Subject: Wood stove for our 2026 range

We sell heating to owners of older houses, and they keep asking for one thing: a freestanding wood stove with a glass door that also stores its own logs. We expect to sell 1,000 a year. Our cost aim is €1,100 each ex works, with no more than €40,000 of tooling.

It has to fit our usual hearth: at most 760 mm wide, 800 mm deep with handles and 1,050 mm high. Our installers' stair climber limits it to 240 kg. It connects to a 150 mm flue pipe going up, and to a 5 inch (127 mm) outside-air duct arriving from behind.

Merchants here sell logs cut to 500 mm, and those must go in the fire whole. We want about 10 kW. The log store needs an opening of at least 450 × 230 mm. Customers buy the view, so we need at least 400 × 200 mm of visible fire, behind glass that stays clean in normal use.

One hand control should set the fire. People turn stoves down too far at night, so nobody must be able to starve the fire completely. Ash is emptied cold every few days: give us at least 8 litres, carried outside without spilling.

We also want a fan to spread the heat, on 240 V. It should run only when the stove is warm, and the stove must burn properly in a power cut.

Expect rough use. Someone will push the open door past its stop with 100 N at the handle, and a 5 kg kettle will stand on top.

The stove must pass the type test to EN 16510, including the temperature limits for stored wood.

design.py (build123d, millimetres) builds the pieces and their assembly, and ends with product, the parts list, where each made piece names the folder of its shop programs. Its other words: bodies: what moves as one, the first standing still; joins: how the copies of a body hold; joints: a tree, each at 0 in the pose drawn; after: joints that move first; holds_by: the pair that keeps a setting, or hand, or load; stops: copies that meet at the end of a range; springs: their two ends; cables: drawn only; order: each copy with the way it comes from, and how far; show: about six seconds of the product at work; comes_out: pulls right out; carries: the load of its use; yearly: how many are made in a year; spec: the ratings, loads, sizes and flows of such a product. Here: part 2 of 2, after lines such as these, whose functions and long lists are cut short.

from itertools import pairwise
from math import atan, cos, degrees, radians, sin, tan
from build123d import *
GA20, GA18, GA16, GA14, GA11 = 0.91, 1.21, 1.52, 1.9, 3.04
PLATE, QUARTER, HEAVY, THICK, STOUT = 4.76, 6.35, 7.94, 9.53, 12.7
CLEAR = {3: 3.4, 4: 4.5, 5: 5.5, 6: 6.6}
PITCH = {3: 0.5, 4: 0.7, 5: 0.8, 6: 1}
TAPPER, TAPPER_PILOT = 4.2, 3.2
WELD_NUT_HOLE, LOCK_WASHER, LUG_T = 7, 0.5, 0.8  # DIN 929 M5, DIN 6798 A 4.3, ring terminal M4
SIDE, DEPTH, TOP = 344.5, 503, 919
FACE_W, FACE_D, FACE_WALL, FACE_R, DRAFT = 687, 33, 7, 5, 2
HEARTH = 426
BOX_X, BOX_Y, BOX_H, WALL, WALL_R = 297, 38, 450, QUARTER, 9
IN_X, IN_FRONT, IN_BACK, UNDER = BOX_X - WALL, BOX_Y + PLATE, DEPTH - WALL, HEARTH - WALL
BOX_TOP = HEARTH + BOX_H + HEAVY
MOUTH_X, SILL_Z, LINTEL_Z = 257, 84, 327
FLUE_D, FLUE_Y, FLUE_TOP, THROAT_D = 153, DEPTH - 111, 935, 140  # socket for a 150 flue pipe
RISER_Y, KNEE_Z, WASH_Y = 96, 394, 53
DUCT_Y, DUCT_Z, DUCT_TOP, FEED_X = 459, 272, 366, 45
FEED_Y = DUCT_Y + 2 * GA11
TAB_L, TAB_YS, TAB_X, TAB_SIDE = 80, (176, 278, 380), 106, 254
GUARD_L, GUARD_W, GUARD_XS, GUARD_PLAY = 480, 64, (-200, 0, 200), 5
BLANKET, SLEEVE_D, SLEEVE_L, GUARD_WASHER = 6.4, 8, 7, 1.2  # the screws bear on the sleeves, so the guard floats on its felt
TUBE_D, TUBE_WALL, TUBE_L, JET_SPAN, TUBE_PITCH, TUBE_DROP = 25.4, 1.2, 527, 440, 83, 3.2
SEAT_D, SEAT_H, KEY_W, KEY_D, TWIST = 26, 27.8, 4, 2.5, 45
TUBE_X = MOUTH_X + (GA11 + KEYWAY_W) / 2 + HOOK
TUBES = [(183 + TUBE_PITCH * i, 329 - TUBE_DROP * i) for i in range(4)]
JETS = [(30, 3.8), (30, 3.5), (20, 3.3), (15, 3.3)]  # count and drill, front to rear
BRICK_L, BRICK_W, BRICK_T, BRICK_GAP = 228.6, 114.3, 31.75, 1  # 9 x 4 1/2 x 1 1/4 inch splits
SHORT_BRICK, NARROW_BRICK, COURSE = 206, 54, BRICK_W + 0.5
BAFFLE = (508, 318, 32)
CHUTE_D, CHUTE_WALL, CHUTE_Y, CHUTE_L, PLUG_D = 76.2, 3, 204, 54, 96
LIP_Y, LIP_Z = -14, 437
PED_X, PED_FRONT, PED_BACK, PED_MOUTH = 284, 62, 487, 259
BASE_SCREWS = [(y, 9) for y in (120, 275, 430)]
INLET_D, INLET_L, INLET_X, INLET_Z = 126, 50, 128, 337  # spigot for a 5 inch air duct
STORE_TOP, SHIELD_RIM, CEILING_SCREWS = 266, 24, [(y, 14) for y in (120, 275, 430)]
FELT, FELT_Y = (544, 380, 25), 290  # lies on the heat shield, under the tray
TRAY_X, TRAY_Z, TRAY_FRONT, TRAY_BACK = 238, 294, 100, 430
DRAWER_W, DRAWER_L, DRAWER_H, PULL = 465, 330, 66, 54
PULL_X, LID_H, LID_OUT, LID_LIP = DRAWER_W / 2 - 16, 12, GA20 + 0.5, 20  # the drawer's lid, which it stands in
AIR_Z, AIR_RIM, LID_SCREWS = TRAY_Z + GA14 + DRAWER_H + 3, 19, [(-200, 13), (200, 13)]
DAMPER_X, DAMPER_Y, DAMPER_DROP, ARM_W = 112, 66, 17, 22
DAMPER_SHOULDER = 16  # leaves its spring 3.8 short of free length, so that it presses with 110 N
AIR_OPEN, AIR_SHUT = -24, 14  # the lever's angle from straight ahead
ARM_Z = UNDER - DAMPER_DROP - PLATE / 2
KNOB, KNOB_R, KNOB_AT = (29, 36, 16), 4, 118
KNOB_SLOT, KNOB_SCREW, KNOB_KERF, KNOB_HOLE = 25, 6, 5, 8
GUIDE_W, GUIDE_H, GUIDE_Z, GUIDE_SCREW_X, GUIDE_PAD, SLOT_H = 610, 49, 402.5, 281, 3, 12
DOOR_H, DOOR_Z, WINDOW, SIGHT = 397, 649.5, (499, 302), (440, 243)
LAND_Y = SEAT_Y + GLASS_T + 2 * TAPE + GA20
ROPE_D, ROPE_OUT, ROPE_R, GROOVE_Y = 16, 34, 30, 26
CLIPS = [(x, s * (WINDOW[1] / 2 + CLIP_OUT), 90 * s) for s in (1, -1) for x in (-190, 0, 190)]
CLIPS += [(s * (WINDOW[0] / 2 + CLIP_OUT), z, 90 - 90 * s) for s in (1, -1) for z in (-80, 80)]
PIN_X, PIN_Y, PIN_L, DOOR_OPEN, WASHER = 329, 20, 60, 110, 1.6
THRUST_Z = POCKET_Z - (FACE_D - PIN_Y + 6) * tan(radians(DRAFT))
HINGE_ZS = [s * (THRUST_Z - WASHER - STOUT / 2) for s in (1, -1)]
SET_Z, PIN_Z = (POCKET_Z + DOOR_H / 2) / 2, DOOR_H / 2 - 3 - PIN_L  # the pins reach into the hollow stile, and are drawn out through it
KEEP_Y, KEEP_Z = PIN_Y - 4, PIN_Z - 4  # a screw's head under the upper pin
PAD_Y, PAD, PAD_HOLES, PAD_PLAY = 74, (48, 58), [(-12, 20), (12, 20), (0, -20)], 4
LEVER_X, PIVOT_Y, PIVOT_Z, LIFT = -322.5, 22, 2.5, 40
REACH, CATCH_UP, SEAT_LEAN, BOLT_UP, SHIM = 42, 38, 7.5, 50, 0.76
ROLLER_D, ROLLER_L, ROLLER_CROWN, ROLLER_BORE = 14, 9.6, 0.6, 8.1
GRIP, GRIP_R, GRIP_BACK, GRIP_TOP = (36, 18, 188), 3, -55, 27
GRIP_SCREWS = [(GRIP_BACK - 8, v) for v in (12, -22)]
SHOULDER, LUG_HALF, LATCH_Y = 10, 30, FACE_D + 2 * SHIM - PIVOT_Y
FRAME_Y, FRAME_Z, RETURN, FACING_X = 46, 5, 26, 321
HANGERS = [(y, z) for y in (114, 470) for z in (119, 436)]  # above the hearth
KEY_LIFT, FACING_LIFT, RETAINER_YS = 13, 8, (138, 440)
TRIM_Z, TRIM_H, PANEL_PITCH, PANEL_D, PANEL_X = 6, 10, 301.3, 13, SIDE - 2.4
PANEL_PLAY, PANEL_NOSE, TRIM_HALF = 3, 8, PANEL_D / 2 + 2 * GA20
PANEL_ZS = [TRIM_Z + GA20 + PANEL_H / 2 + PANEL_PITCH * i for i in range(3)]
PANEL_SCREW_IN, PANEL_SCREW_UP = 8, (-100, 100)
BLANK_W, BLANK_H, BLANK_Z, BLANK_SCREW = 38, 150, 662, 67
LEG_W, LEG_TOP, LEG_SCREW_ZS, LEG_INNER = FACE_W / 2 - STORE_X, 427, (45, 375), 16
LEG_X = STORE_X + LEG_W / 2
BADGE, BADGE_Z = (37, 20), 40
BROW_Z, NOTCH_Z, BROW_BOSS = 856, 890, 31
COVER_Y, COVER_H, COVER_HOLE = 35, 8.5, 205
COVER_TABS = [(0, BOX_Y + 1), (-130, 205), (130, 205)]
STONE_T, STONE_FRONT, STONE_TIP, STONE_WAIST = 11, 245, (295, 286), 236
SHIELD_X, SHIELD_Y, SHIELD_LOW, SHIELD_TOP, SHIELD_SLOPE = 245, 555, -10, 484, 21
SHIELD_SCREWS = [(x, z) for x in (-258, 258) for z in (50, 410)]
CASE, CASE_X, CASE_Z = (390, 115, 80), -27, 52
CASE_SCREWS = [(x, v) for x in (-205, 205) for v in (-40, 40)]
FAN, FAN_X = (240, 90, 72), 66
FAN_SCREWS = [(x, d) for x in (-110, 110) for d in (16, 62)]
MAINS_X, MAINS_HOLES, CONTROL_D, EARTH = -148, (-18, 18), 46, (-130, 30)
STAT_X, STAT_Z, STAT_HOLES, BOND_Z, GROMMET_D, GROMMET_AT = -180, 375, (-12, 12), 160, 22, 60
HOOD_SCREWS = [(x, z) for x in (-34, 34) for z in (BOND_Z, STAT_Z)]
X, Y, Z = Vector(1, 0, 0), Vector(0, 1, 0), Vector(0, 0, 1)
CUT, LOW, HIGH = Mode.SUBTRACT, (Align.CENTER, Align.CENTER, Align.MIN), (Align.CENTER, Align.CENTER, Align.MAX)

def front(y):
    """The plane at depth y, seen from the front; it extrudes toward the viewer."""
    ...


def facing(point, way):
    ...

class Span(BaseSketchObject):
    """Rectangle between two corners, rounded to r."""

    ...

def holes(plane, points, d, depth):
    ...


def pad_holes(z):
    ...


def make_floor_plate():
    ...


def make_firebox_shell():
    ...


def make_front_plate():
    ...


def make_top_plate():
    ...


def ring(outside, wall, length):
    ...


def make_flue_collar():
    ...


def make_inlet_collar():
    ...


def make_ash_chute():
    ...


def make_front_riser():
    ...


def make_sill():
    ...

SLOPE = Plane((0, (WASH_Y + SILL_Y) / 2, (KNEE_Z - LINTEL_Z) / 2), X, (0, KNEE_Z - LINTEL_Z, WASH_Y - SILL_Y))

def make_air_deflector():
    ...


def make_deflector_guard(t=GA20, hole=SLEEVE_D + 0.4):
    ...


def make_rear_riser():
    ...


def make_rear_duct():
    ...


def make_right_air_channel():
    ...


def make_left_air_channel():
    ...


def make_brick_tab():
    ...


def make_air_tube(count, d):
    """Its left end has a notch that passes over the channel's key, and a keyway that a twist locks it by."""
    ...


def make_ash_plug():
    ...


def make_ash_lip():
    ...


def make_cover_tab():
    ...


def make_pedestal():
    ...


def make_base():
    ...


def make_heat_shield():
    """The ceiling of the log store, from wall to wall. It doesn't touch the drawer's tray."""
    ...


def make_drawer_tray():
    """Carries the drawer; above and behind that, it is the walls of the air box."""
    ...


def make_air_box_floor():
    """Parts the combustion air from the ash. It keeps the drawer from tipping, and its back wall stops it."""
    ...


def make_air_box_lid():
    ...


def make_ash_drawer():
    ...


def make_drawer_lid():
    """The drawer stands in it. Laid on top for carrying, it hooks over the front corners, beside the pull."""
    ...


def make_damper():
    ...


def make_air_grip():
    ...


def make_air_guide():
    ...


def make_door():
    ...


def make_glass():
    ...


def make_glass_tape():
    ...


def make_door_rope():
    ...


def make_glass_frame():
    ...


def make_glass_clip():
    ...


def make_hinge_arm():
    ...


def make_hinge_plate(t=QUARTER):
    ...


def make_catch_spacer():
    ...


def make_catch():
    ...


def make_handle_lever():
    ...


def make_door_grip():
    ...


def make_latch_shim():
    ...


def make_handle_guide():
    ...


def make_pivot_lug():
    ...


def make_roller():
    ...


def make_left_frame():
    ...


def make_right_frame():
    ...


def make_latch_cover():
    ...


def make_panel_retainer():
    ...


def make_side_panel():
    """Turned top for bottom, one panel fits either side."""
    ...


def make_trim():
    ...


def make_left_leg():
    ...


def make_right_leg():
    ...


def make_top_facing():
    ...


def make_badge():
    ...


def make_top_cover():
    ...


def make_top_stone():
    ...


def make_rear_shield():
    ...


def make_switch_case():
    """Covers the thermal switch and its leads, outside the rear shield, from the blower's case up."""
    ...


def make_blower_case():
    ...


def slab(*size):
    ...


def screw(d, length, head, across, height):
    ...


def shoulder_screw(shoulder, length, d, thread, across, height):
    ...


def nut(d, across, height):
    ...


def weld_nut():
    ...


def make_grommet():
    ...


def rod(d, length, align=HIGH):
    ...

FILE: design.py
def make_fan():
    """Scroll, cross-flow wheel and shaded-pole motor; it stands on y = 0 and blows along +z."""
    length, height, depth = FAN
    with BuildPart() as fan:
        with Locations((0, height / 2, 6)):
            Box(*FAN, align=LOW)
            with Locations((0, 5, 3)):
                Box(length - 6, height - 16, depth - 6, align=LOW, mode=CUT)
            with Locations((0, 5, 0)):
                Box(length - 16, 64, 3, align=LOW, mode=CUT)  # inlet
            with Locations((0, 23, depth)):
                Box(length - 16, 32, 3, align=HIGH, mode=CUT)  # outlet
        with Locations((0, height / 2, 42)):
            Cylinder(30, length - 6, rotation=(0, 90, 0))
            with Locations((-length / 2 - 22, 0, 0)):
                Box(44, 62, 60)
            with Locations((-length / 2 - 48, -24, -10), (-length / 2 - 48, -24, 10)):
                Box(8, 0.8, 6.3)
        holes(Plane.XZ, FAN_SCREWS, 4, 10)
    return fan.part


def make_mains_inlet():
    with BuildPart() as inlet:
        with BuildSketch():
            RectangleRounded(34, 44, 6)
        extrude(amount=-3)
        Box(31, 27, 20, align=LOW)
        with Locations((5, 0, -3)):
            Box(16, 24, 17, align=LOW, mode=CUT)
        with Locations((-10, 0, -3)):
            Box(9, 24, 1, align=HIGH)  # fuse drawer
        with Locations((3, -7, 6), (3, 7, 6), (7, 0, 6)):
            Box(4, 2, 22, align=LOW)
        holes(Plane.XY, [(0, v) for v in MAINS_HOLES], 3.2, 3)
    return inlet.part


def make_speed_control():
    with BuildPart() as control:
        Box(28, 38, 20, align=HIGH)
        Cylinder(5, 8, align=LOW)
        holes(Plane.XY.offset(8), [(0, 0)], 6.1, 8)
        with Locations((0, -12, -20), (0, 12, -20)):
            Box(6.3, 0.8, 7, align=HIGH)
    return control.part


def make_speed_knob():
    with BuildPart() as knob:
        Cone(13, 11, 13, align=LOW)
        Cylinder(3, 9, align=LOW, mode=CUT)
    return knob.part


def make_thermal_switch():
    with BuildPart() as switch:
        with BuildSketch():
            SlotOverall(32, 17, rotation=90)
        extrude(amount=0.5)
        Cylinder(8, 11, align=LOW)
        with Locations((-5, 0, 11), (5, 0, 11)):
            Box(0.8, 6.3, 9, align=LOW)
        holes(Plane.XY.offset(0.5), [(0, v) for v in STAT_HOLES], CLEAR[3], 0.5)
    return switch.part


def make_earth_lug():
    with BuildPart() as lug:
        with BuildSketch():
            Circle(4.5)
            Span(0, -2.5, 14, 2.5)
            Circle(2.15, mode=CUT)
        extrude(amount=LUG_T)
    return lug.part


# ---------------------------------------------------------------- places

BOX, DOOR = Pos(0, 0, HEARTH), Pos(0, 0, DOOR_Z)
LATCH = DOOR * Pos(LEVER_X, PIVOT_Y, PIVOT_Z)
DAMPER = Pos(DAMPER_X, DAMPER_Y, UNDER) * Rot(0, 0, AIR_SHUT)
AIR_GRIP = DAMPER * Pos(0, -KNOB_AT, ARM_Z - UNDER)
GUARD = BOX * Pos(0, 0, LINTEL_Z) * SLOPE.location
BLOWER = front(SHIELD_Y + CASE[2]).location * Pos(CASE_X, HEARTH + CASE_Z)
FAN_AT = BLOWER * Pos(FAN_X, GA18 - CASE[1] / 2)
CONTROL = BLOWER * Pos(GA18 - CASE[0] / 2, 0, CONTROL_D) * Rot(0, -90, 0)
MAINS = BLOWER * Pos(MAINS_X, 0)
EARTH_AT = BLOWER * Pos(EARTH[0], CASE[1] / 2 - GA18, EARTH[1]) * Rot(90, 0, 0)
HOOD_AT = BOX * Pos(STAT_X, SHIELD_Y)
STAT = HOOD_AT * Pos(0, 0, STAT_Z) * Rot(-90, 0, 0)
BOND = HOOD_AT * Pos(0, 0, BOND_Z) * Rot(-90, 0, 0) * Rot(0, 0, 90)
GROMMET = BLOWER * Pos(STAT_X - CASE_X, CASE[1] / 2 - GA18, GROMMET_AT) * Rot(-90, 0, 0)
TUBE_AT = [BOX * Pos(-TUBE_X, y, z) * Rot(-TWIST / 2, 0, 0) for y, z in TUBES]
BAFFLE_TILT = -degrees(atan(TUBE_DROP / TUBE_PITCH))
SIDES = (1, -1)

REAR_ROW, FRONT_ROW = IN_BACK - 2 * BRICK_GAP - BRICK_L / 2, RISER_Y + 0.5 + NARROW_BRICK / 2
ROW_X = 2.5 * COURSE - BRICK_L / 2
FLOOR_BRICKS = [(i * COURSE, REAR_ROW, 90) for i in (2, -2, 1, -1)] + [(s * ROW_X, REAR_ROW - BRICK_L / 2 - COURSE / 2 - 0.5, 0) for s in SIDES]
BACK_Y, WALL_X = IN_BACK - 2 * BRICK_GAP - BRICK_T / 2, IN_X - BRICK_GAP - BRICK_T / 2
WALL_BRICKS = [(i * COURSE, BACK_Y, 0) for i in (1, -1, 2, -2)]
WALL_YS = [BACK_Y - BRICK_T / 2 - (i + 0.5) * COURSE for i in range(3)]
WALL_BRICKS += [(s * WALL_X, y, 90) for s in SIDES for y in WALL_YS]
TABS = [(s * TAB_SIDE, y, 90 - 90 * s) for s in SIDES for y in TAB_YS] + [(s * TAB_X, DUCT_Y, 90) for s in SIDES]

if __name__ == "__main__":
    riser, tab, frame, clip, shim = make_front_riser(), make_brick_tab(), make_glass_frame(), make_glass_clip(), make_latch_shim()
    arm, pad, retainer, panel, trim, stone = make_hinge_arm(), make_hinge_plate(), make_panel_retainer(), make_side_panel(), make_trim(), make_top_stone()
    brick, narrow = slab(BRICK_L, BRICK_W, BRICK_T), slab(BRICK_L, NARROW_BRICK, BRICK_T)
    button = {size: screw(*size, "round", *{3: (5.7, 1.65), 4: (7.6, 2.2), 5: (9.5, 2.75), 6: (10.5, 3.3)}[size[0]])
              for size in ((3, 10), (4, 8), (5, 8), (5, 16), (6, 8), (6, 16))}
    bolt = {length: screw(6, length, "hex", 10, 4) for length in (12, 16, 25)}
    sunk = {length: screw(4, length, "sunk", 9, 2.5) for length in (10, 20)}
    tapper, axle = screw(TAPPER, 9.5, "round", 8, 3.1), shoulder_screw(8, SHOULDER, 6, 11, 13, 5.5)
    pin, set_screw, nut4 = rod(6, PIN_L, LOW), rod(5, 10), nut(4, 7, 3.2)
    washer, toothed, lug = ring(12, 2.8, WASHER), ring(8, 1.85, LOCK_WASHER), make_earth_lug()
    middle = (FRAME_Y + DEPTH) / 2
    assembly = Compound(children=[
        BOX * make_floor_plate(),  # Floor plate-1
        BOX * make_firebox_shell(),  # Firebox shell-1
        BOX * Pos(0, BOX_Y) * make_front_plate(),  # Front plate-1
        BOX * Pos(0, 0, BOX_H) * make_top_plate(),  # Top plate-1
        Pos(0, FLUE_Y, BOX_TOP) * make_flue_collar(),  # Flue collar-1
        *[BOX * Pos(0, 0, BOX_H / 2) * Rot(0, a, 0) * riser for a in (0, 180)],  # Front riser
        BOX * make_sill(),  # Sill-1
        BOX * Pos(0, 0, LINTEL_Z) * make_air_deflector(),  # Air deflector-1
        *[GUARD * facing((x, 0, -GA11), -Z) * weld_nut() for x in GUARD_XS],  # Deflector nut
        BOX * Pos(0, FEED_Y) * make_rear_riser(),  # Rear riser-1
        BOX * Pos(0, DUCT_Y, DUCT_Z) * make_rear_duct(),  # Rear duct-1
        BOX * Pos(MOUTH_X, 0, DUCT_Z) * make_right_air_channel(),  # Right air channel-1
        BOX * Pos(-MOUTH_X, 0, DUCT_Z) * make_left_air_channel(),  # Left air channel-1
        *[BOX * Pos(x, y, DUCT_Z) * Rot(0, 0, a) * tab for x, y, a in TABS],  # Brick tab
        Pos(0, CHUTE_Y, UNDER - CHUTE_L) * make_ash_chute(),  # Ash chute-1
        Pos(0, 0, LIP_Z) * make_ash_lip(),  # Ash lip-1
        *[Pos(x, y, BOX_TOP) * make_cover_tab() for x, y in COVER_TABS],  # Cover tab
        make_pedestal(),  # Pedestal-1
        facing((INLET_X, PED_BACK, INLET_Z), Y) * make_inlet_collar(),  # Inlet collar-1
        Pos(0, 0, TRAY_Z) * make_drawer_tray(),  # Drawer tray-1
        Pos(0, 0, AIR_Z) * make_air_box_floor(),  # Air box floor-1
        Pos(0, BOX_Y, AIR_Z) * make_air_box_lid(),  # Air box lid-1
        *[facing((x, BOX_Y - GA16, AIR_Z + z), -Y) * tapper for x, z in LID_SCREWS],  # Lid screw
        Pos(0, 0, STORE_TOP) * make_heat_shield(),  # Heat shield-1
        Pos(0, FELT_Y, STORE_TOP + GA16) * slab(*FELT),  # Ceiling felt-1
        *[facing((s * PED_X, y, STORE_TOP + z), s * X) * tapper for s in SIDES for y, z in CEILING_SCREWS],  # Ceiling screw
        make_base(),  # Base-1
        *[facing((s * PED_X, y, z), s * X) * tapper for s in SIDES for y, z in BASE_SCREWS],  # Base screw
        Pos(0, TRAY_BACK - GA14 - LID_OUT - DRAWER_L / 2, TRAY_Z + GA14) * make_drawer_lid(),  # Drawer lid-1
        Pos(0, TRAY_BACK - GA14 - LID_OUT - DRAWER_L / 2, TRAY_Z + GA14 + GA20) * make_ash_drawer(),  # Ash drawer-1
        DAMPER * make_damper(),  # Damper-1

        DAMPER * Pos(0, 0, -DAMPER_SHOULDER) * ring(12.5, 1.8, DAMPER_SHOULDER - PLATE),  # Damper spring-1
        DAMPER * facing((0, 0, -DAMPER_SHOULDER), -Z) * shoulder_screw(8, DAMPER_SHOULDER, 6, 9, 13, 3.1),  # Damper screw-1
        AIR_GRIP * make_air_grip(),  # Air grip-1
        AIR_GRIP * facing((0, KNOB_SCREW, -KNOB[2] / 2), -Z) * sunk[10],  # Air grip screw-1
        Pos(0, -GUIDE_PAD, GUIDE_Z) * make_air_guide(),  # Air guide-1
        *[facing((s * GUIDE_SCREW_X, -GUIDE_PAD - QUARTER, GUIDE_Z), -Y) * button[6, 16] for s in SIDES],  # Guide screw
        GUARD * make_deflector_guard(BLANKET, SLEEVE_D - 0.3),  # Deflector blanket-1
        *[GUARD * Pos(x, 0) * ring(SLEEVE_D, 1.35, SLEEVE_L) for x in GUARD_XS],  # Guard sleeve
        GUARD * Pos(0, 0, SLEEVE_L - GA20) * make_deflector_guard(),  # Deflector guard-1
        *[GUARD * Pos(x, 0, SLEEVE_L) * ring(15, 4.85, GUARD_WASHER) for x in GUARD_XS],  # Guard washer
        *[GUARD * Pos(x, 0, SLEEVE_L + GUARD_WASHER) * button[5, 16] for x in GUARD_XS],  # Guard screw
        *[BOX * Pos(x, y) * Rot(0, 0, a) * brick for x, y, a in FLOOR_BRICKS],  # Firebrick
        *[BOX * Pos(x, y, BRICK_T + BRICK_L / 2) * Rot(0, 0, a) * Rot(90, 0, 90) * Pos(0, 0, -BRICK_T / 2) * brick for x, y, a in WALL_BRICKS],  # Firebrick
        BOX * Pos(0, FEED_Y - BRICK_GAP - SHORT_BRICK / 2) * slab(BRICK_W, SHORT_BRICK, BRICK_T),  # Short brick-1
        *[BOX * Pos(s * ROW_X, FRONT_ROW) * narrow for s in SIDES],  # Narrow brick
        BOX * Pos(0, CHUTE_Y) * make_ash_plug(),  # Ash plug-1
        TUBE_AT[0] * make_air_tube(*JETS[0]),  # Front air tube-1
        TUBE_AT[1] * make_air_tube(*JETS[1]),  # Second air tube-1
        TUBE_AT[2] * make_air_tube(*JETS[2]),  # Third air tube-1
        TUBE_AT[3] * make_air_tube(*JETS[3]),  # Rear air tube-1

        BOX * Pos(0, *TUBES[0]) * Rot(BAFFLE_TILT, 0, 0) * Pos(0, DUCT_Y - 2 - BAFFLE[1] / 2 - TUBES[0][0], TUBE_D / 2) * slab(*BAFFLE),  # Baffle-1
        DOOR * make_door(),  # Door-1
        DOOR * make_glass(),  # Glass-1
        DOOR * make_glass_tape(),  # Glass tape-1
        *[DOOR * Pos(0, LAND_Y) * Rot(0, a, 0) * frame for a in (0, 180)],  # Glass frame
        *[DOOR * Pos(x, LAND_Y, z) * Rot(0, -a, 0) * clip for x, z, a in CLIPS],  # Glass clip
        *[DOOR * facing((x, LAND_Y + GA16, z), Y) * button[4, 8] for x, z, _ in CLIPS],  # Clip screw
        DOOR * Pos(0, GROOVE_Y + ROPE_D / 2) * make_door_rope(),  # Door rope-1
        *[DOOR * Pos(PIN_X, PIN_Y, z) * arm for z in HINGE_ZS],  # Hinge arm
        *[DOOR * Pos(BOX_X, PAD_Y, z) * pad for z in HINGE_ZS],  # Hinge plate
        *[DOOR * facing((BOX_X + QUARTER, *p), X) * washer for z in HINGE_ZS for p in pad_holes(z)],  # Bolt washer
        *[DOOR * facing((BOX_X + QUARTER + WASHER, *p), X) * bolt[16] for z in HINGE_ZS for p in pad_holes(z)],  # Hinge bolt
        DOOR * Pos(PIN_X, PIN_Y, THRUST_Z - WASHER) * washer,  # Hinge washer-1
        *[DOOR * facing((PIN_X, PIN_Y, s * PIN_Z), s * Z) * pin for s in SIDES],  # Hinge pin
        DOOR * facing((PIN_X, KEEP_Y, KEEP_Z), Y) * screw(4, 8, "cap", 7, 4),  # Keep screw-1
        *[DOOR * facing((PIN_X, FACE_D, s * SET_Z), Y) * set_screw for s in SIDES],  # Set screw
        LATCH * make_handle_lever(),  # Handle lever-1
        LATCH * make_door_grip(),  # Door grip-1
        *[LATCH * facing((-GRIP[0] / 2, u, v), -X) * sunk[20] for u, v in GRIP_SCREWS],  # Grip screw
        LATCH * make_handle_guide(),  # Handle guide-1
        LATCH * make_pivot_lug(),  # Pivot lug-1
        *[LATCH * Pos(0, FACE_D - PIVOT_Y + i * SHIM) * shim for i in (0, 1)],  # Latch shim
        *[LATCH * facing((0, LATCH_Y + PLATE, s * BOLT_UP), Y) * bolt[16] for s in SIDES],  # Guide bolt
        LATCH * facing((-SHOULDER / 2, 0, 0), -X) * axle,  # Pivot screw-1
        LATCH * facing((SHOULDER / 2 + PLATE, 0, 0), X) * nut(6, 10, 6),  # Pivot nut-1
        LATCH * facing((THICK / 2, REACH, 0), X) * washer,  # Roller washer-1
        LATCH * facing((THICK / 2 + WASHER + (SHOULDER - ROLLER_L) / 2, REACH, 0), X) * make_roller(),  # Roller-1
        LATCH * facing((THICK / 2 + WASHER + SHOULDER, REACH, 0), X) * axle,  # Roller screw-1
        *[DOOR * Pos(-BOX_X - i * PLATE, PAD_Y, PIVOT_Z + CATCH_UP) * make_catch_spacer() for i in (1, 2)],  # Catch spacer
        DOOR * Pos(-BOX_X - 2 * PLATE, PIVOT_Y, PIVOT_Z) * make_catch(),  # Catch-1
        *[DOOR * facing((-BOX_X - 2 * PLATE - HEAVY, *p), -X) * bolt[25] for p in pad_holes(PIVOT_Z + CATCH_UP)],  # Catch bolt
        Pos(BOX_X, 0) * make_right_frame(),  # Right frame-1
        Pos(-BOX_X, 0) * make_left_frame(),  # Left frame-1
        *[BOX * facing((s * (BOX_X + GA16), y, z), s * X) * button[6, 8] for s in SIDES for y, z in HANGERS],  # Frame screw
        *[Pos(s * (BOX_X + GA16), y) * Rot(0, 0, 90 - 90 * s) * retainer for s in SIDES for y in RETAINER_YS],  # Panel retainer
        Pos(BOX_X + BLANK_W / 2 + 2, FRAME_Y, BLANK_Z) * make_latch_cover(),  # Latch cover-1
        *[facing((BOX_X + BLANK_W / 2 + 2, FRAME_Y - GA16, BLANK_Z + s * BLANK_SCREW), -Y) * tapper for s in SIDES],  # Cover screw
        Pos(LEG_X, 0) * make_right_leg(),  # Right leg-1
        Pos(-LEG_X, 0) * make_left_leg(),  # Left leg-1
        Pos(0, 0, BROW_Z) * make_top_facing(),  # Top facing-1
        *[facing((s * FACING_X, FRAME_Y + GA16, z), Y) * bolt[12] for s in SIDES for z in LEG_SCREW_ZS],  # Leg screw
        *[facing((s * FACING_X, FRAME_Y + GA16, BROW_Z + BROW_BOSS), Y) * bolt[12] for s in SIDES],  # Facing screw
        Pos(LEG_X, 0, BADGE_Z) * make_badge(),  # Badge-1
        facing((LEG_X, 0, BADGE_Z), -Y) * rod(4, 12),  # Badge stud-1
        facing((LEG_X, FACE_WALL, BADGE_Z), Y) * nut4,  # Badge nut-1
        *[Plane((s * PANEL_X, middle + PANEL_PLAY / 2, z), Y, -s * X).location * panel for s in SIDES for z in PANEL_ZS],  # Side panel
        *[Pos(s * (PANEL_X - PANEL_D / 2), middle, TRIM_Z) * Rot(0, 0, 90 - 90 * s) * trim for s in SIDES],  # Bottom trim
        *[Pos(s * (PANEL_X - PANEL_D / 2), middle, TRIM_Z + i * PANEL_PITCH) * Rot(0, 0, 90 - 90 * s) * trim for s in SIDES for i in (1, 2)],  # Middle trim
        *[facing((s * (PANEL_X - PANEL_SCREW_IN), DEPTH, z + v), Y) * tapper for s in SIDES for z in PANEL_ZS for v in PANEL_SCREW_UP],  # Panel screw
        Pos(0, (COVER_Y + DEPTH) / 2, TOP) * make_top_cover(),  # Top cover-1
        *[Pos(s * 0.5, 0, TOP + STONE_T / 2) * Rot(0, 90 - 90 * s, 0) * stone for s in SIDES],  # Top stone
        BOX * Pos(0, DEPTH) * make_rear_shield(),  # Rear shield-1
        GROMMET * make_grommet(),  # Grommet-1
        *[BOX * facing((x, DEPTH + GA18, z), Y) * button[5, 8] for x, z in SHIELD_SCREWS],  # Shield screw
        STAT * make_thermal_switch(),  # Thermal switch-1
        *[STAT * Pos(0, v, 0.5) * screw(2.9, 6.5, "round", 5.5, 2.4) for v in STAT_HOLES],  # Switch screw
        HOOD_AT * make_switch_case(),  # Switch case-1
        *[HOOD_AT * facing((x, GA18, z), Y) * toothed for x, z in HOOD_SCREWS],  # Switch case washer
        *[HOOD_AT * facing((x, GA18 + LOCK_WASHER, z), Y) * tapper for x, z in HOOD_SCREWS],  # Switch case screw
        BLOWER * make_blower_case(),  # Blower case-1
        *[BLOWER * facing((x, v, CASE[2] - GA18), -Z) * tapper for x, v in CASE_SCREWS],  # Case screw
        FAN_AT * make_fan(),  # Fan-1
        *[FAN_AT * facing((x, -GA18, d), -Y) * toothed for x, d in FAN_SCREWS],  # Fan washer
        *[FAN_AT * facing((x, -GA18 - LOCK_WASHER, d), -Y) * button[4, 8] for x, d in FAN_SCREWS],  # Fan screw
        MAINS * make_mains_inlet(),  # Mains inlet-1
        *[MAINS * facing((0, v, -3), -Z) * button[3, 10] for v in MAINS_HOLES],  # Inlet screw
        *[MAINS * Pos(0, v, GA18) * nut(3, 5.5, 4) for v in MAINS_HOLES],  # Inlet nut
        CONTROL * make_speed_control(),  # Speed control-1
        CONTROL * Pos(0, 0, 18) * rod(6, 18),  # Speed spindle-1
        CONTROL * Pos(0, 0, 9) * make_speed_knob(),  # Speed knob-1
        CONTROL * Pos(0, 0, GA18) * nut(10, 16, 5),  # Control nut-1
        *[place * facing((0, 0, 0), -Z) * rod(4, 8) for place in (EARTH_AT, BOND)],  # Earth stud
        *[place * toothed for place in (EARTH_AT, BOND)],  # Earth washer
        *[place * Pos(0, 0, LOCK_WASHER) * lug for place in (EARTH_AT, BOND, EARTH_AT * Pos(0, 0, LUG_T) * Rot(0, 0, 180))],  # Earth lug
        *[place * Pos(0, 0, LOCK_WASHER + lugs * LUG_T) * nut4 for place, lugs in ((EARTH_AT, 2), (BOND, 1))],  # Earth nut
    ])

# ---------------------------------------------------------------- the product

STEEL, SHEET, STAINLESS, IRON, BLACK = "mild steel S235", "steel DC01", "stainless steel 304", "cast iron", "#3a3b3d paint"
MADE = [
    (STEEL, BLACK, "Floor plate, Firebox shell, Front plate, Top plate, Flue collar, Front riser, Sill, Air deflector, Rear riser, Rear duct, "
                   "Right air channel, Left air channel, Brick tab, Ash chute, Ash lip, Damper, Air guide, Hinge plate, "
                   "Handle lever, Handle guide, Pivot lug, Catch spacer"),
    ("structural steel S355", BLACK, "Hinge arm, Catch"),
    (SHEET, BLACK, "Cover tab, Pedestal, Inlet collar, Drawer tray, Air box floor, Air box lid, Heat shield, Base, Ash drawer, Drawer lid, Glass frame, "
                   "Right frame, Left frame, Panel retainer, Latch cover, Side panel, Bottom trim, Top cover, Rear shield, Blower case, Switch case"),
    (SHEET, "nickel", "Middle trim"),
    (STAINLESS, "stainless steel", "Deflector guard, Front air tube, Second air tube, Third air tube, Rear air tube, Glass clip, Latch shim, Badge"),
    ("stainless steel 303", "stainless steel", "Roller"),
    (IRON, BLACK, "Door, Right leg, Left leg, Top facing, Ash plug"),
    ("beech", "black paint", "Door grip, Air grip"),
]
STANDARD = {
    "TAPPING 4.2x9.5": "Base screw, Ceiling screw, Lid screw, Cover screw, Panel screw, Case screw, Switch case screw", "TAPPING 2.9x6.5": "Switch screw",
    "ISO7380 M3x10": "Inlet screw", "ISO10511 M3": "Inlet nut", "ISO7380 M4x8": "Fan screw", "ISO7380 M5x8": "Shield screw",
    "ISO7380 M6x8": "Frame screw", "ISO7380 M6x16": "Guide screw",
    "ISO4017 M6x12": "Leg screw, Facing screw", "ISO4017 M6x16": "Hinge bolt, Guide bolt", "ISO4017 M6x25": "Catch bolt",
    "ISO10642 M4x10": "Air grip screw", "ISO10642 M4x20": "Grip screw", "ISO4026 M5x10": "Set screw",
    "ISO4032 M4": "Badge nut, Earth nut", "ISO4035 M10x0.75": "Control nut", "ISO7089 M6": "Hinge washer, Bolt washer, Roller washer",
}
RUSTLESS = {"Guard screw": "ISO7380 M5x16", "Clip screw": "ISO7380 M4x8", "Keep screw": "ISO4762 M4x8"}


def thread(d, start, end, male=True, pitch=None):
    return {"male": male, "d": d, "pitch": pitch or PITCH[d], "from": start, "to": end}


def fastener(name, d, start, end, male=True, material="steel", finish="blackened steel"):
    return {"bought": name, "material": material, "finish": finish, "threads": [thread(d, (0, 0, start), (0, 0, end), male)]}


def unit(name, material, finish, grams, **more):
    return {"bought": name, "material": material, "finish": finish, "grams": grams, **more}


def copies(name, *numbers):
    return [f"{name}-{n}" for n in (numbers if len(numbers) > 1 else range(1, numbers[0] + 1))]


def one(names):
    return [name + "-1" for name in names.split(", ")]


def put(what, way=None, travel=40, **more):
    return {"put": [what] if isinstance(what, str) else what, **({"from": way, "travel": travel} if way else {}), **more}


def group(name, *steps):
    return {"group": name, "steps": list(steps)}


def by_mouth(copy, x, low, *first):
    """A brick's way out: the first moves, to the middle, over the sill and through the door opening."""
    lift = SILL_Z + 4 - low
    return put(copy, path=[*first, (0, 0, lift), (-x, 0, 0), (0, -DEPTH - 100, 0)])


def wire(colour, *points):
    return {"d": 2.4, "finish": colour + " silicone", "through": [
        ["stove", (place * Pos(point)).position, (place * Pos(way)).position - place.position] for place, point, way in points]}


TUBE_NAMES = one("Front air tube, Second air tube, Third air tube, Rear air tube")
MOTOR_END = -FAN[0] / 2 - 52
CONTROLLER = "fan speed control 240 V 1 A with off position"

product = {
    "name": "Freestanding wood stove with log store",
    "yearly": 1000,
    "pieces": {
        **{name: {"folder": name.lower().replace(" ", "_"), "material": material, "finish": finish}
           for material, finish, names in MADE for name in names.split(", ")},
        **{name: {"bought": size} for size, names in STANDARD.items() for name in names.split(", ")},
        **{name: {"bought": size, "material": STAINLESS, "finish": "stainless steel"} for name, size in RUSTLESS.items()},
        "Damper screw": fastener("shoulder screw DIN 923 M6x16 with high-temperature thread lock", 6, -DAMPER_SHOULDER, -DAMPER_SHOULDER - 9),
        "Pivot screw": fastener("shoulder screw ISO 7379 8x10, 12.9", 6, -SHOULDER, -SHOULDER - 11),
        "Roller screw": fastener("shoulder screw ISO 7379 8x10, 12.9, with high-temperature thread lock", 6, -SHOULDER, -SHOULDER - 11),
        "Pivot nut": fastener("all-metal lock nut DIN 980 V M6", 6, 0, 6, False, finish="zinc steel"),
        "Deflector nut": fastener("weld nut DIN 929 M5", 5, -0.7, 4, False, finish="steel"),
        "Badge stud": fastener("weld stud ISO 13918 M4x12", 4, 0, -12, material=STAINLESS, finish="stainless steel"),
        "Earth stud": fastener("weld stud ISO 13918 M4x8", 4, 0, -8, finish="copper"),
        "Damper spring": unit("compression spring 1.8 x 12.5, free length 15, 29 N/mm, good to 350 C", "stainless spring steel 17-7PH", "stainless steel", 3),
        "Hinge pin": unit("hardened dowel pin ISO 8734 6x60", "bearing steel 100Cr6", "steel", 13),
        "Guard sleeve": unit("spacer sleeve 8 x 5.3 x 7", STAINLESS, "stainless steel", 1.5),
        "Guard washer": unit("large washer ISO 7093 M5", STAINLESS, "stainless steel", 1.5),
        "Grommet": unit("silicone grommet, 16 bore, for a 22 hole", "silicone", "black rubber", 2),
        "Firebrick": unit("firebrick split 229 x 114 x 32", "fireclay ceramic", "#d9c49a paint", 1700),
        "Short brick": unit("firebrick split 206 x 114 x 32", "fireclay ceramic", "#d9c49a paint", 1530),
        "Narrow brick": unit("firebrick split 229 x 54 x 32", "fireclay ceramic", "#d9c49a paint", 800),
        "Baffle": unit("ceramic fibre board 508 x 318 x 32, 1260 C", "ceramic", "#e8e4d8 paint", 1800),
        "Deflector blanket": unit("ceramic fibre felt 6.4 mm, die-cut, 1260 C", "ceramic fibre felt", "white felt", 30),
        "Ceiling felt": unit("ceramic fibre felt 544 x 380 x 25, 1260 C", "ceramic fibre felt", "white felt", 660),
        "Glass": unit("glass ceramic pane 511 x 314 x 5", "glass", "clear", 2050),
        "Glass tape": unit("woven glass fibre tape 3 mm, self-adhesive", "glass fibre felt", "black felt", 70),
        "Door rope": unit("glass fibre stove rope 16 mm", "glass fibre felt", "grey felt", 190),
        "Top stone": unit("soapstone slab 11 mm, cut to outline and honed", "stone", "#7f8886 paint", 2170),
        "Fan": unit("tangential fan 240 V 45 W 130 CFM with thermal cut-out", "steel", "zinc steel", 1300,
                    threads=[thread(4, (x, 0, d), (x, 10, d), False) for x, d in FAN_SCREWS]),
        "Mains inlet": unit("IEC C14 inlet 250 V with 1 A fuse in its drawer, screw holes 36 apart", "PA6-GF30 V0", "black plastic", 15),
        "Speed control": unit(CONTROLLER, "bakelite", "black plastic", 40, threads=[thread(10, (0, 0, 0), (0, 0, 8), pitch=0.75)]),
        "Speed spindle": unit(CONTROLLER, "brass", "brass", 4),
        "Speed knob": unit("push-on knob 26 mm for a knurled 6 mm spindle", "PA6", "black plastic", 7),
        "Thermal switch": unit("snap-disc thermostat 250 V 10 A, closes at 43 C, opens at 32 C", "ceramic", "aluminium", 8),
        **{name: unit("toothed lock washer DIN 6798 A 4.3", "steel", "zinc steel", 0.13) for name in ("Earth washer", "Fan washer", "Switch case washer")},

        "Earth lug": unit("ring terminal M4", "brass", "brass", 0.7),
    },
    "bodies": {
        "stove": one("Floor plate"),
        "door": one("Door, Glass, Glass tape, Door rope, Handle guide, Pivot lug, Pivot screw, Pivot nut, Hinge washer, Keep screw") + copies("Glass frame", 2)
        + copies("Glass clip", 10) + copies("Clip screw", 10) + copies("Hinge pin", 2) + copies("Set screw", 2) + copies("Latch shim", 2) + copies("Guide bolt", 2),
        "handle": one("Handle lever, Door grip, Roller washer, Roller screw") + copies("Grip screw", 2),
        "roller": one("Roller"),
        "damper": one("Damper, Air grip, Air grip screw"),
        "drawer": one("Drawer lid, Ash drawer"),
        "knob": one("Speed spindle, Speed knob"),
    },
    "joins": [
        # MIG seams
        *[["Floor plate-1", c, "weld"] for c in one("Firebox shell, Front plate, Sill, Rear riser, Ash chute, Drawer tray, Pedestal")],
        *[["Firebox shell-1", c, "weld"] for c in one("Front plate, Top plate, Rear riser, Rear duct, Right air channel, Left air channel") + copies("Front riser", 2)],
        *[["Front plate-1", c, "weld"] for c in one("Top plate, Sill, Ash lip") + copies("Front riser", 2)],
        *[[plate, c, "weld"] for plate in one("Floor plate, Top plate, Sill, Air deflector") for c in copies("Front riser", 2)],
        *[[channel, c, "weld"] for n, channel in enumerate(one("Right air channel, Left air channel"), 1) for c in (f"Front riser-{n}", "Rear duct-1")],
        ["Rear riser-1", "Rear duct-1", "weld"], ["Handle guide-1", "Pivot lug-1", "weld"],
        *[["Top plate-1", c, "weld"] for c in one("Flue collar, Air deflector") + copies("Cover tab", 3)],
        *[[tab, duct, "weld"] for tab, duct in zip(copies("Brick tab", 8), one("Right air channel") * 3 + one("Left air channel") * 3 + one("Rear duct") * 2)],
        *[["Pedestal-1", c, "weld"] for c in one("Inlet collar, Drawer tray")], ["Drawer tray-1", "Air box floor-1", "weld"],
        *[[f"Hinge arm-{n}", f"Hinge plate-{n}", "weld"] for n in (1, 2)],
        # projection, spot and stud welds
        *[["Air deflector-1", c, "weld"] for c in copies("Deflector nut", 3)],
        *[[c, side, "weld"] for c, side in zip(copies("Panel retainer", 4), one("Right frame") * 2 + one("Left frame") * 2)],
        ["Badge stud-1", "Badge-1", "weld"], ["Earth stud-1", "Blower case-1", "weld"], ["Earth stud-2", "Rear shield-1", "weld"],
        # pushed onto the knurled spindle
        ["Speed knob-1", "Speed spindle-1", "press"],
        # stove silicone good to 315 C; the tape's own adhesive holds it until the clips are on
        ["Door rope-1", "Door-1", "glue"], ["Glass tape-1", "Glass-1", "glue"],
        *[[c, "Floor plate-1", "rests"] for c in copies("Firebrick", 6) + copies("Narrow brick", 2) + one("Short brick, Ash plug")],
        *[[f"Firebrick-{wall}", f"Firebrick-{floor}", "rests"] for wall, floor in
          ((7, 3), (8, 4), (9, 1), (10, 2), (11, 1), (12, 1), (12, 5), (13, 5), (14, 2), (15, 2), (15, 6), (16, 6))],
        ["Firebrick-13", "Narrow brick-1", "rests"], ["Firebrick-16", "Narrow brick-2", "rests"],
        *[["Baffle-1", tube, "rests"] for tube in TUBE_NAMES],
        ["Ceiling felt-1", "Heat shield-1", "rests"], ["Ash drawer-1", "Drawer lid-1", "rests"],
        *[["Top cover-1", c, "rests"] for c in one("Right frame, Left frame") + copies("Cover tab", 3)],
        *[[c, "Top cover-1", "rests"] for c in copies("Top stone", 2)],
    ],
    "joints": [
        {"name": "door", "type": "hinge", "on": "stove", "moves": "door", "at": (PIN_X, PIN_Y, DOOR_Z), "axis": Z, "range": (0, DOOR_OPEN),
         "after": {"latch": LIFT}},
        # the handle falls shut by its weight; with the door open it drops 4 degrees past 0, onto the end of its slot
        {"name": "latch", "type": "hinge", "on": "door", "moves": "handle", "at": LATCH.position, "axis": -X, "range": (0, LIFT), "holds_by": "hand"},
        {"name": "roller", "type": "hinge", "on": "handle", "moves": "roller", "at": LATCH.position + Y * REACH, "axis": X},
        {"name": "air", "type": "hinge", "on": "stove", "moves": "damper", "at": DAMPER.position, "axis": Z, "range": (AIR_OPEN - AIR_SHUT, 0),
         "holds_by": one("Damper spring, Damper")},
        {"name": "drawer", "type": "slide", "on": "stove", "moves": "drawer", "at": (0, PED_FRONT, TRAY_Z), "axis": -Y, "range": (0, DRAWER_L), "comes_out": True},
        {"name": "fan speed", "type": "hinge", "on": "stove", "moves": "knob", "at": CONTROL.position, "axis": -X, "range": (0, 270)},
    ],
    "stops": [
        {"joint": "door", "at": 0, "between": one("Door rope, Front plate")},
        {"joint": "door", "at": DOOR_OPEN, "between": one("Door, Hinge arm")},
        {"joint": "latch", "at": 0, "between": one("Roller, Catch")},
        {"joint": "latch", "at": LIFT, "between": one("Handle lever, Door")},
        *[{"joint": "air", "at": end, "between": one("Damper, Air guide")} for end in (AIR_OPEN - AIR_SHUT, 0)],
        {"joint": "drawer", "at": 0, "between": one("Drawer lid, Air box floor")},
    ],

    "springs": [{"copy": "Damper spring-1", "from": ["stove", DAMPER.position - Z * DAMPER_SHOULDER], "to": ["damper", DAMPER.position - Z * PLATE]}],
    "cables": [  # live through thermal switch and speed control to the motor; neutral back; earth to the case, and on to the rear shield
        wire("brown", (MAINS, (3, -7, 28), Z), (GROMMET, (4, 2, 0), Z), (STAT, (5, 3, 17), -Y)),
        wire("brown", (STAT, (-5, 3, 17), Y), (GROMMET, (-4, 2, 0), -Z), (CONTROL, (0, 12, -27), Z)),
        wire("black", (CONTROL, (0, -12, -27), -Z), (FAN_AT, (MOTOR_END, 21, 52), X)),
        wire("blue", (FAN_AT, (MOTOR_END, 21, 32), -X), (BLOWER, (-135, -10, 36), Y), (MAINS, (3, 7, 28), -Z)),
        wire("green", (MAINS, (7, 0, 28), Z), (BLOWER, (-128, 20, 40), Y), (EARTH_AT, (12, 0, LOCK_WASHER + LUG_T), -Z)),
        wire("green", (EARTH_AT, (-12, 0, LOCK_WASHER + 2 * LUG_T), Z), (GROMMET, (0, -4, 0), Z), (BOND, (12, 0, LOCK_WASHER + LUG_T), -Z)),
    ],
    "order": [
        put("Floor plate-1"), put("Firebox shell-1", Z), put("Rear riser-1", -Y),
        group("rear duct", put("Rear duct-1"), put(copies("Brick tab", 7, 8), -Z)), put("@rear duct", -Y),
        group("right duct", put("Right air channel-1"), put(copies("Brick tab", 3), -Z)), put("@right duct", Z, 250),
        group("left duct", put("Left air channel-1"), put(copies("Brick tab", 4, 5, 6), -Z)), put("@left duct", Z, 250),
        group("deflector", put("Air deflector-1"), put(copies("Deflector nut", 3), -SLOPE.z_dir)),
        group("front", put("Front plate-1"), put(copies("Front riser", 2), Y), put("Sill-1", Y, 70), put("@deflector", Y, 70), put("Ash lip-1", -Y)),
        put("@front", -Y, 80),
        group("top", put("Top plate-1"), put(one("Flue collar") + copies("Cover tab", 3), Z)), put("@top", Z),
        put("Ash chute-1", -Z), group("air box", put("Drawer tray-1"), put("Air box floor-1", Z, 140)), put("@air box", -Z, 80),
        group("pedestal", put("Pedestal-1"), put("Inlet collar-1", Y)), put("@pedestal", -Z, 160),
        group("ceiling", put("Heat shield-1"), put("Ceiling felt-1", Z)), put("@ceiling", -Z, 300),
        put(copies("Ceiling screw", 3), X), put(copies("Ceiling screw", 4, 5, 6), -X),
        put("Base-1", -Z), put(copies("Base screw", 3), X), put(copies("Base screw", 4, 5, 6), -X),
        put("Damper-1", path=[(0, 0, -10), (0, -150, 0)]),
        group("pivot", put("Damper screw-1"), put("Damper spring-1", Z)), put("@pivot", path=[(0, 0, -15), (-40, 0, 0), (0, -100, 0)]),
        put("Air box lid-1", path=[(0, 0, -35), (0, -120, 0)]), put(copies("Lid screw", 2), -Y, 70),
        group("drawer", put("Drawer lid-1"), put("Ash drawer-1", Z)), put("@drawer", -Y, 400),
        group("blanket", put("Deflector blanket-1"), put(copies("Guard sleeve", 3), SLOPE.z_dir)),
        put("@blanket", path=[(0, 30, 0), (0, 0, -150), (0, -150, 0)]),
        *[put(c, path=[SLOPE.z_dir * 20, (0, 0, -150), (0, -150, 0)]) for c in ("Deflector guard-1", copies("Guard washer", 3), copies("Guard screw", 3))],
        *[by_mouth(f"Firebrick-{n}", x, 0, (0, -40, 1)) for n, (x, _, _) in enumerate(FLOOR_BRICKS[:4], 1)],
        # the back bricks go in beside the tabs and slide behind them
        *[put(f"Firebrick-{n}", path=[(x * 2 / abs(x) * COURSE - x, 0, 1), (0, -42, 0), (-x * 2 / abs(x) * COURSE, 0, 0), (0, 0, 55), (0, -DEPTH, 0)])
          for n, (x, _, _) in enumerate(WALL_BRICKS[:4], 7)],
        # each side brick is raised behind the front tab and slid back; the last is held up while its floor brick slides under it
        *[step for s, first, floor in ((1, 11, 5), (-1, 14, 6)) for step in (
            *[by_mouth(f"Firebrick-{n}", s * (WALL_X - 40), BRICK_T - 24, (0, WALL_YS[2] - y, 0), (0, 0, -24), (-s * 40, 0, 0)) for n, y in enumerate(WALL_YS, first)],
            by_mouth(f"Firebrick-{floor}", s * (ROW_X - 40), 0, (-s * 40, 0, 0)))],
        *[by_mouth(f"Narrow brick-{n}", s * (ROW_X - 40), 0, (-s * 40, 0, 0)) for n, s in enumerate(SIDES, 1)],
        by_mouth("Short brick-1", 0, 0), by_mouth("Ash plug-1", 0, -6),
        put("Baffle-1", path=[(0, 0, -54), (0, -DEPTH, 0)]),  # in above the brick tabs, and held up by hand until the tubes are under it
        # each tube: right end deep into its channel at a slant, left end raised, slid over the key, and twisted to the end of its keyway
        *[put(tube, turn={"at": place.position, "axis": X, "angle": TWIST}, path=[(14, 0, 0), (0, 0, -100), (0, -DEPTH, 0)])
          for tube, place in reversed(list(zip(TUBE_NAMES, TUBE_AT)))],
        group("glass", put("Glass-1"), put("Glass tape-1", in_place="wound")),
        group("latch", put("Handle guide-1"), put("Pivot lug-1", -Y), put("Latch shim-2", -X), put("Latch shim-1", -X), put("Handle lever-1", -Y, 60),
              put("Pivot screw-1", -X), put("Pivot nut-1", X)),
        *[step for n in (1, 2) for step in (group(f"hinge {n}", put(f"Hinge plate-{n}"), put(f"Hinge arm-{n}", X)), put(f"@hinge {n}", X))],
        put(copies("Bolt washer", 6), X), put(copies("Hinge bolt", 6), X),
        group("door", put("Door-1"), put("@glass", Y), put("Glass frame-1", Y), put("Glass frame-2", Y), put(copies("Glass clip", 10), Y),
              put(copies("Clip screw", 10), Y), put("Door rope-1", Y),
              put("@latch", path=[(0, 0, 2), (0, 100, 0)]), put(copies("Guide bolt", 2), Y), put("Roller washer-1", X), put("Roller-1", X), put("Roller screw-1", X),
              put("Door grip-1", -Y), put(copies("Grip screw", 2), -X)),
        put("@door", -Y, 100), put("Hinge washer-1", path=[(0, 30, 0), (40, 0, 0)]),
        *[put(f"Hinge pin-{n}", path=[(0, 0, -s * 80), (0, 25, 0), (40, 0, 0)]) for n, s in enumerate(SIDES, 1)],
        put(one("Keep screw") + copies("Set screw", 2), Y),
        put("Catch spacer-1", Z, 250), put("Catch spacer-2", Z, 250), put("Catch-1", Z, 260), put(copies("Catch bolt", 3), -X),
        group("right frame", put("Right frame-1"), put(copies("Panel retainer", 1, 2), X, 60), put("Latch cover-1", -Y), put(copies("Cover screw", 2), -Y)),
        group("left frame", put("Left frame-1"), put(copies("Panel retainer", 3, 4), -X, 60)),
        # frames and facings are hung by their keyholes, and then their screws are tightened
        put(copies("Frame screw", 4), X), put("@right frame", path=[(0, 0, KEY_LIFT), (60, 0, 0)]),
        put(copies("Frame screw", 5, 6, 7, 8), -X), put("@left frame", path=[(0, 0, KEY_LIFT), (-60, 0, 0)]),
        group("badge", put("Badge-1"), put("Badge stud-1", Y)),
        group("right leg", put("Right leg-1"), put("@badge", -Y), put("Badge nut-1", Y), put(copies("Leg screw", 2), Y)),
        group("left leg", put("Left leg-1"), put(copies("Leg screw", 3, 4), Y)), group("facing", put("Top facing-1"), put(copies("Facing screw", 2), Y)),
        *[put(c, path=[(0, 0, FACING_LIFT), (0, -80, 0)]) for c in ("@right leg", "@left leg", "@facing")],
        put("Air guide-1", -Y.rotate(Axis.Z, AIR_SHUT), 70), put(copies("Guide screw", 2), -Y), put("Air grip-1", -Y.rotate(Axis.Z, AIR_SHUT)), put("Air grip screw-1", -Z),
        put(copies("Bottom trim", 2), Z, TOP), put(copies("Side panel", 1, 4), Z, TOP), put(copies("Middle trim", 1, 3), Z, TOP),
        put(copies("Side panel", 2, 5), Z, TOP), put(copies("Middle trim", 2, 4), Z, TOP), put(copies("Side panel", 3, 6), Z, TOP),
        put(copies("Panel screw", 12), Y),
        group("shield", put("Rear shield-1"), put("Earth stud-2", Y), put("Thermal switch-1", Y), put(copies("Switch screw", 2), Y)),
        put("@shield", Y, 60), put(copies("Shield screw", 4), Y, 70),
        group("blower", put("Blower case-1"), put("Earth stud-1", path=[(0, 0, -15), (0, -70, 0)]), put("Grommet-1", Z),
              put(one("Speed control, Speed spindle"), path=[(30, 0, 0), (0, -70, 0)]), put("Control nut-1", -X), put("Speed knob-1", -X),
              put("Mains inlet-1", Y), put(copies("Inlet screw", 2), Y), put(copies("Inlet nut", 2), -Y, 90),
              *[put(c, path=[(0, 0, -15), (0, -70, 0)]) for c in ("Earth washer-1", "Earth lug-1", "Earth lug-3", "Earth nut-1")],
              put("Fan-1", -Y, 90), put(copies("Fan washer", 4), -Z), put(copies("Fan screw", 4), -Z)),
        put("@blower", Y), put(copies("Case screw", 4), Y, 90),
        # the blower's three tails go onto the earth stud and the switch's tabs
        *[put(c, Y, 90) for c in ("Earth washer-2", "Earth lug-2", "Earth nut-2")], put("Switch case-1", path=[(0, 0, 3), (0, 90, 0)]),
        put(copies("Switch case washer", 4), Y, 90), put(copies("Switch case screw", 4), Y, 90),
        put("Top cover-1", Z), put("Top stone-1", Z), put("Top stone-2", Z),
    ],
    "carries": [{"on": copies("Top stone", 2), "newtons": 60}, {"on": copies("Firebrick", 6), "newtons": 150}, {"on": one("Base"), "newtons": 200}],  # kettle, fire, stored logs
    "spec": {
        "size": [2 * SIDE, 710, FLUE_TOP], "grams": 217000, "volts": 240, "watts": 45,
        "hot": {**{tube: 700 for tube in TUBE_NAMES}, "Baffle-1": 700, "Top plate-1": 350},
        # the damper throttles the primary air only, down to its bleed hole: the tubes stay fed, as clean burning needs
        "flows": [{"of": "air", "bar": 0.0002, "in": (INLET_X, PED_BACK - 10, INLET_Z), "out": (0, FLUE_Y, BOX_TOP - 15), "open": {"air": AIR_OPEN - AIR_SHUT}, "bore": 6}],
        "loads": [{"joint": "latch", "newtons": 100}, {"joint": "door", "newtons": 100}, {"on": "Door-1", "newtons": 100, "way": -Z, "at": (-300, 15, DOOR_Z + DOOR_H / 2)}],
    },
    "show": [
        {"move": {"air": AIR_OPEN - AIR_SHUT}, "seconds": 0.5}, {"move": {"latch": LIFT}, "seconds": 0.5},
        {"move": {"door": 100}, "seconds": 1.4}, {"move": {"drawer": 220}, "seconds": 0.7}, {"move": {"drawer": 0}, "seconds": 0.6},
        {"move": {"door": 0}, "seconds": 1.2}, {"move": {"latch": 0}, "seconds": 0.5}, {"move": {"air": 0}, "seconds": 0.8},
    ],
}
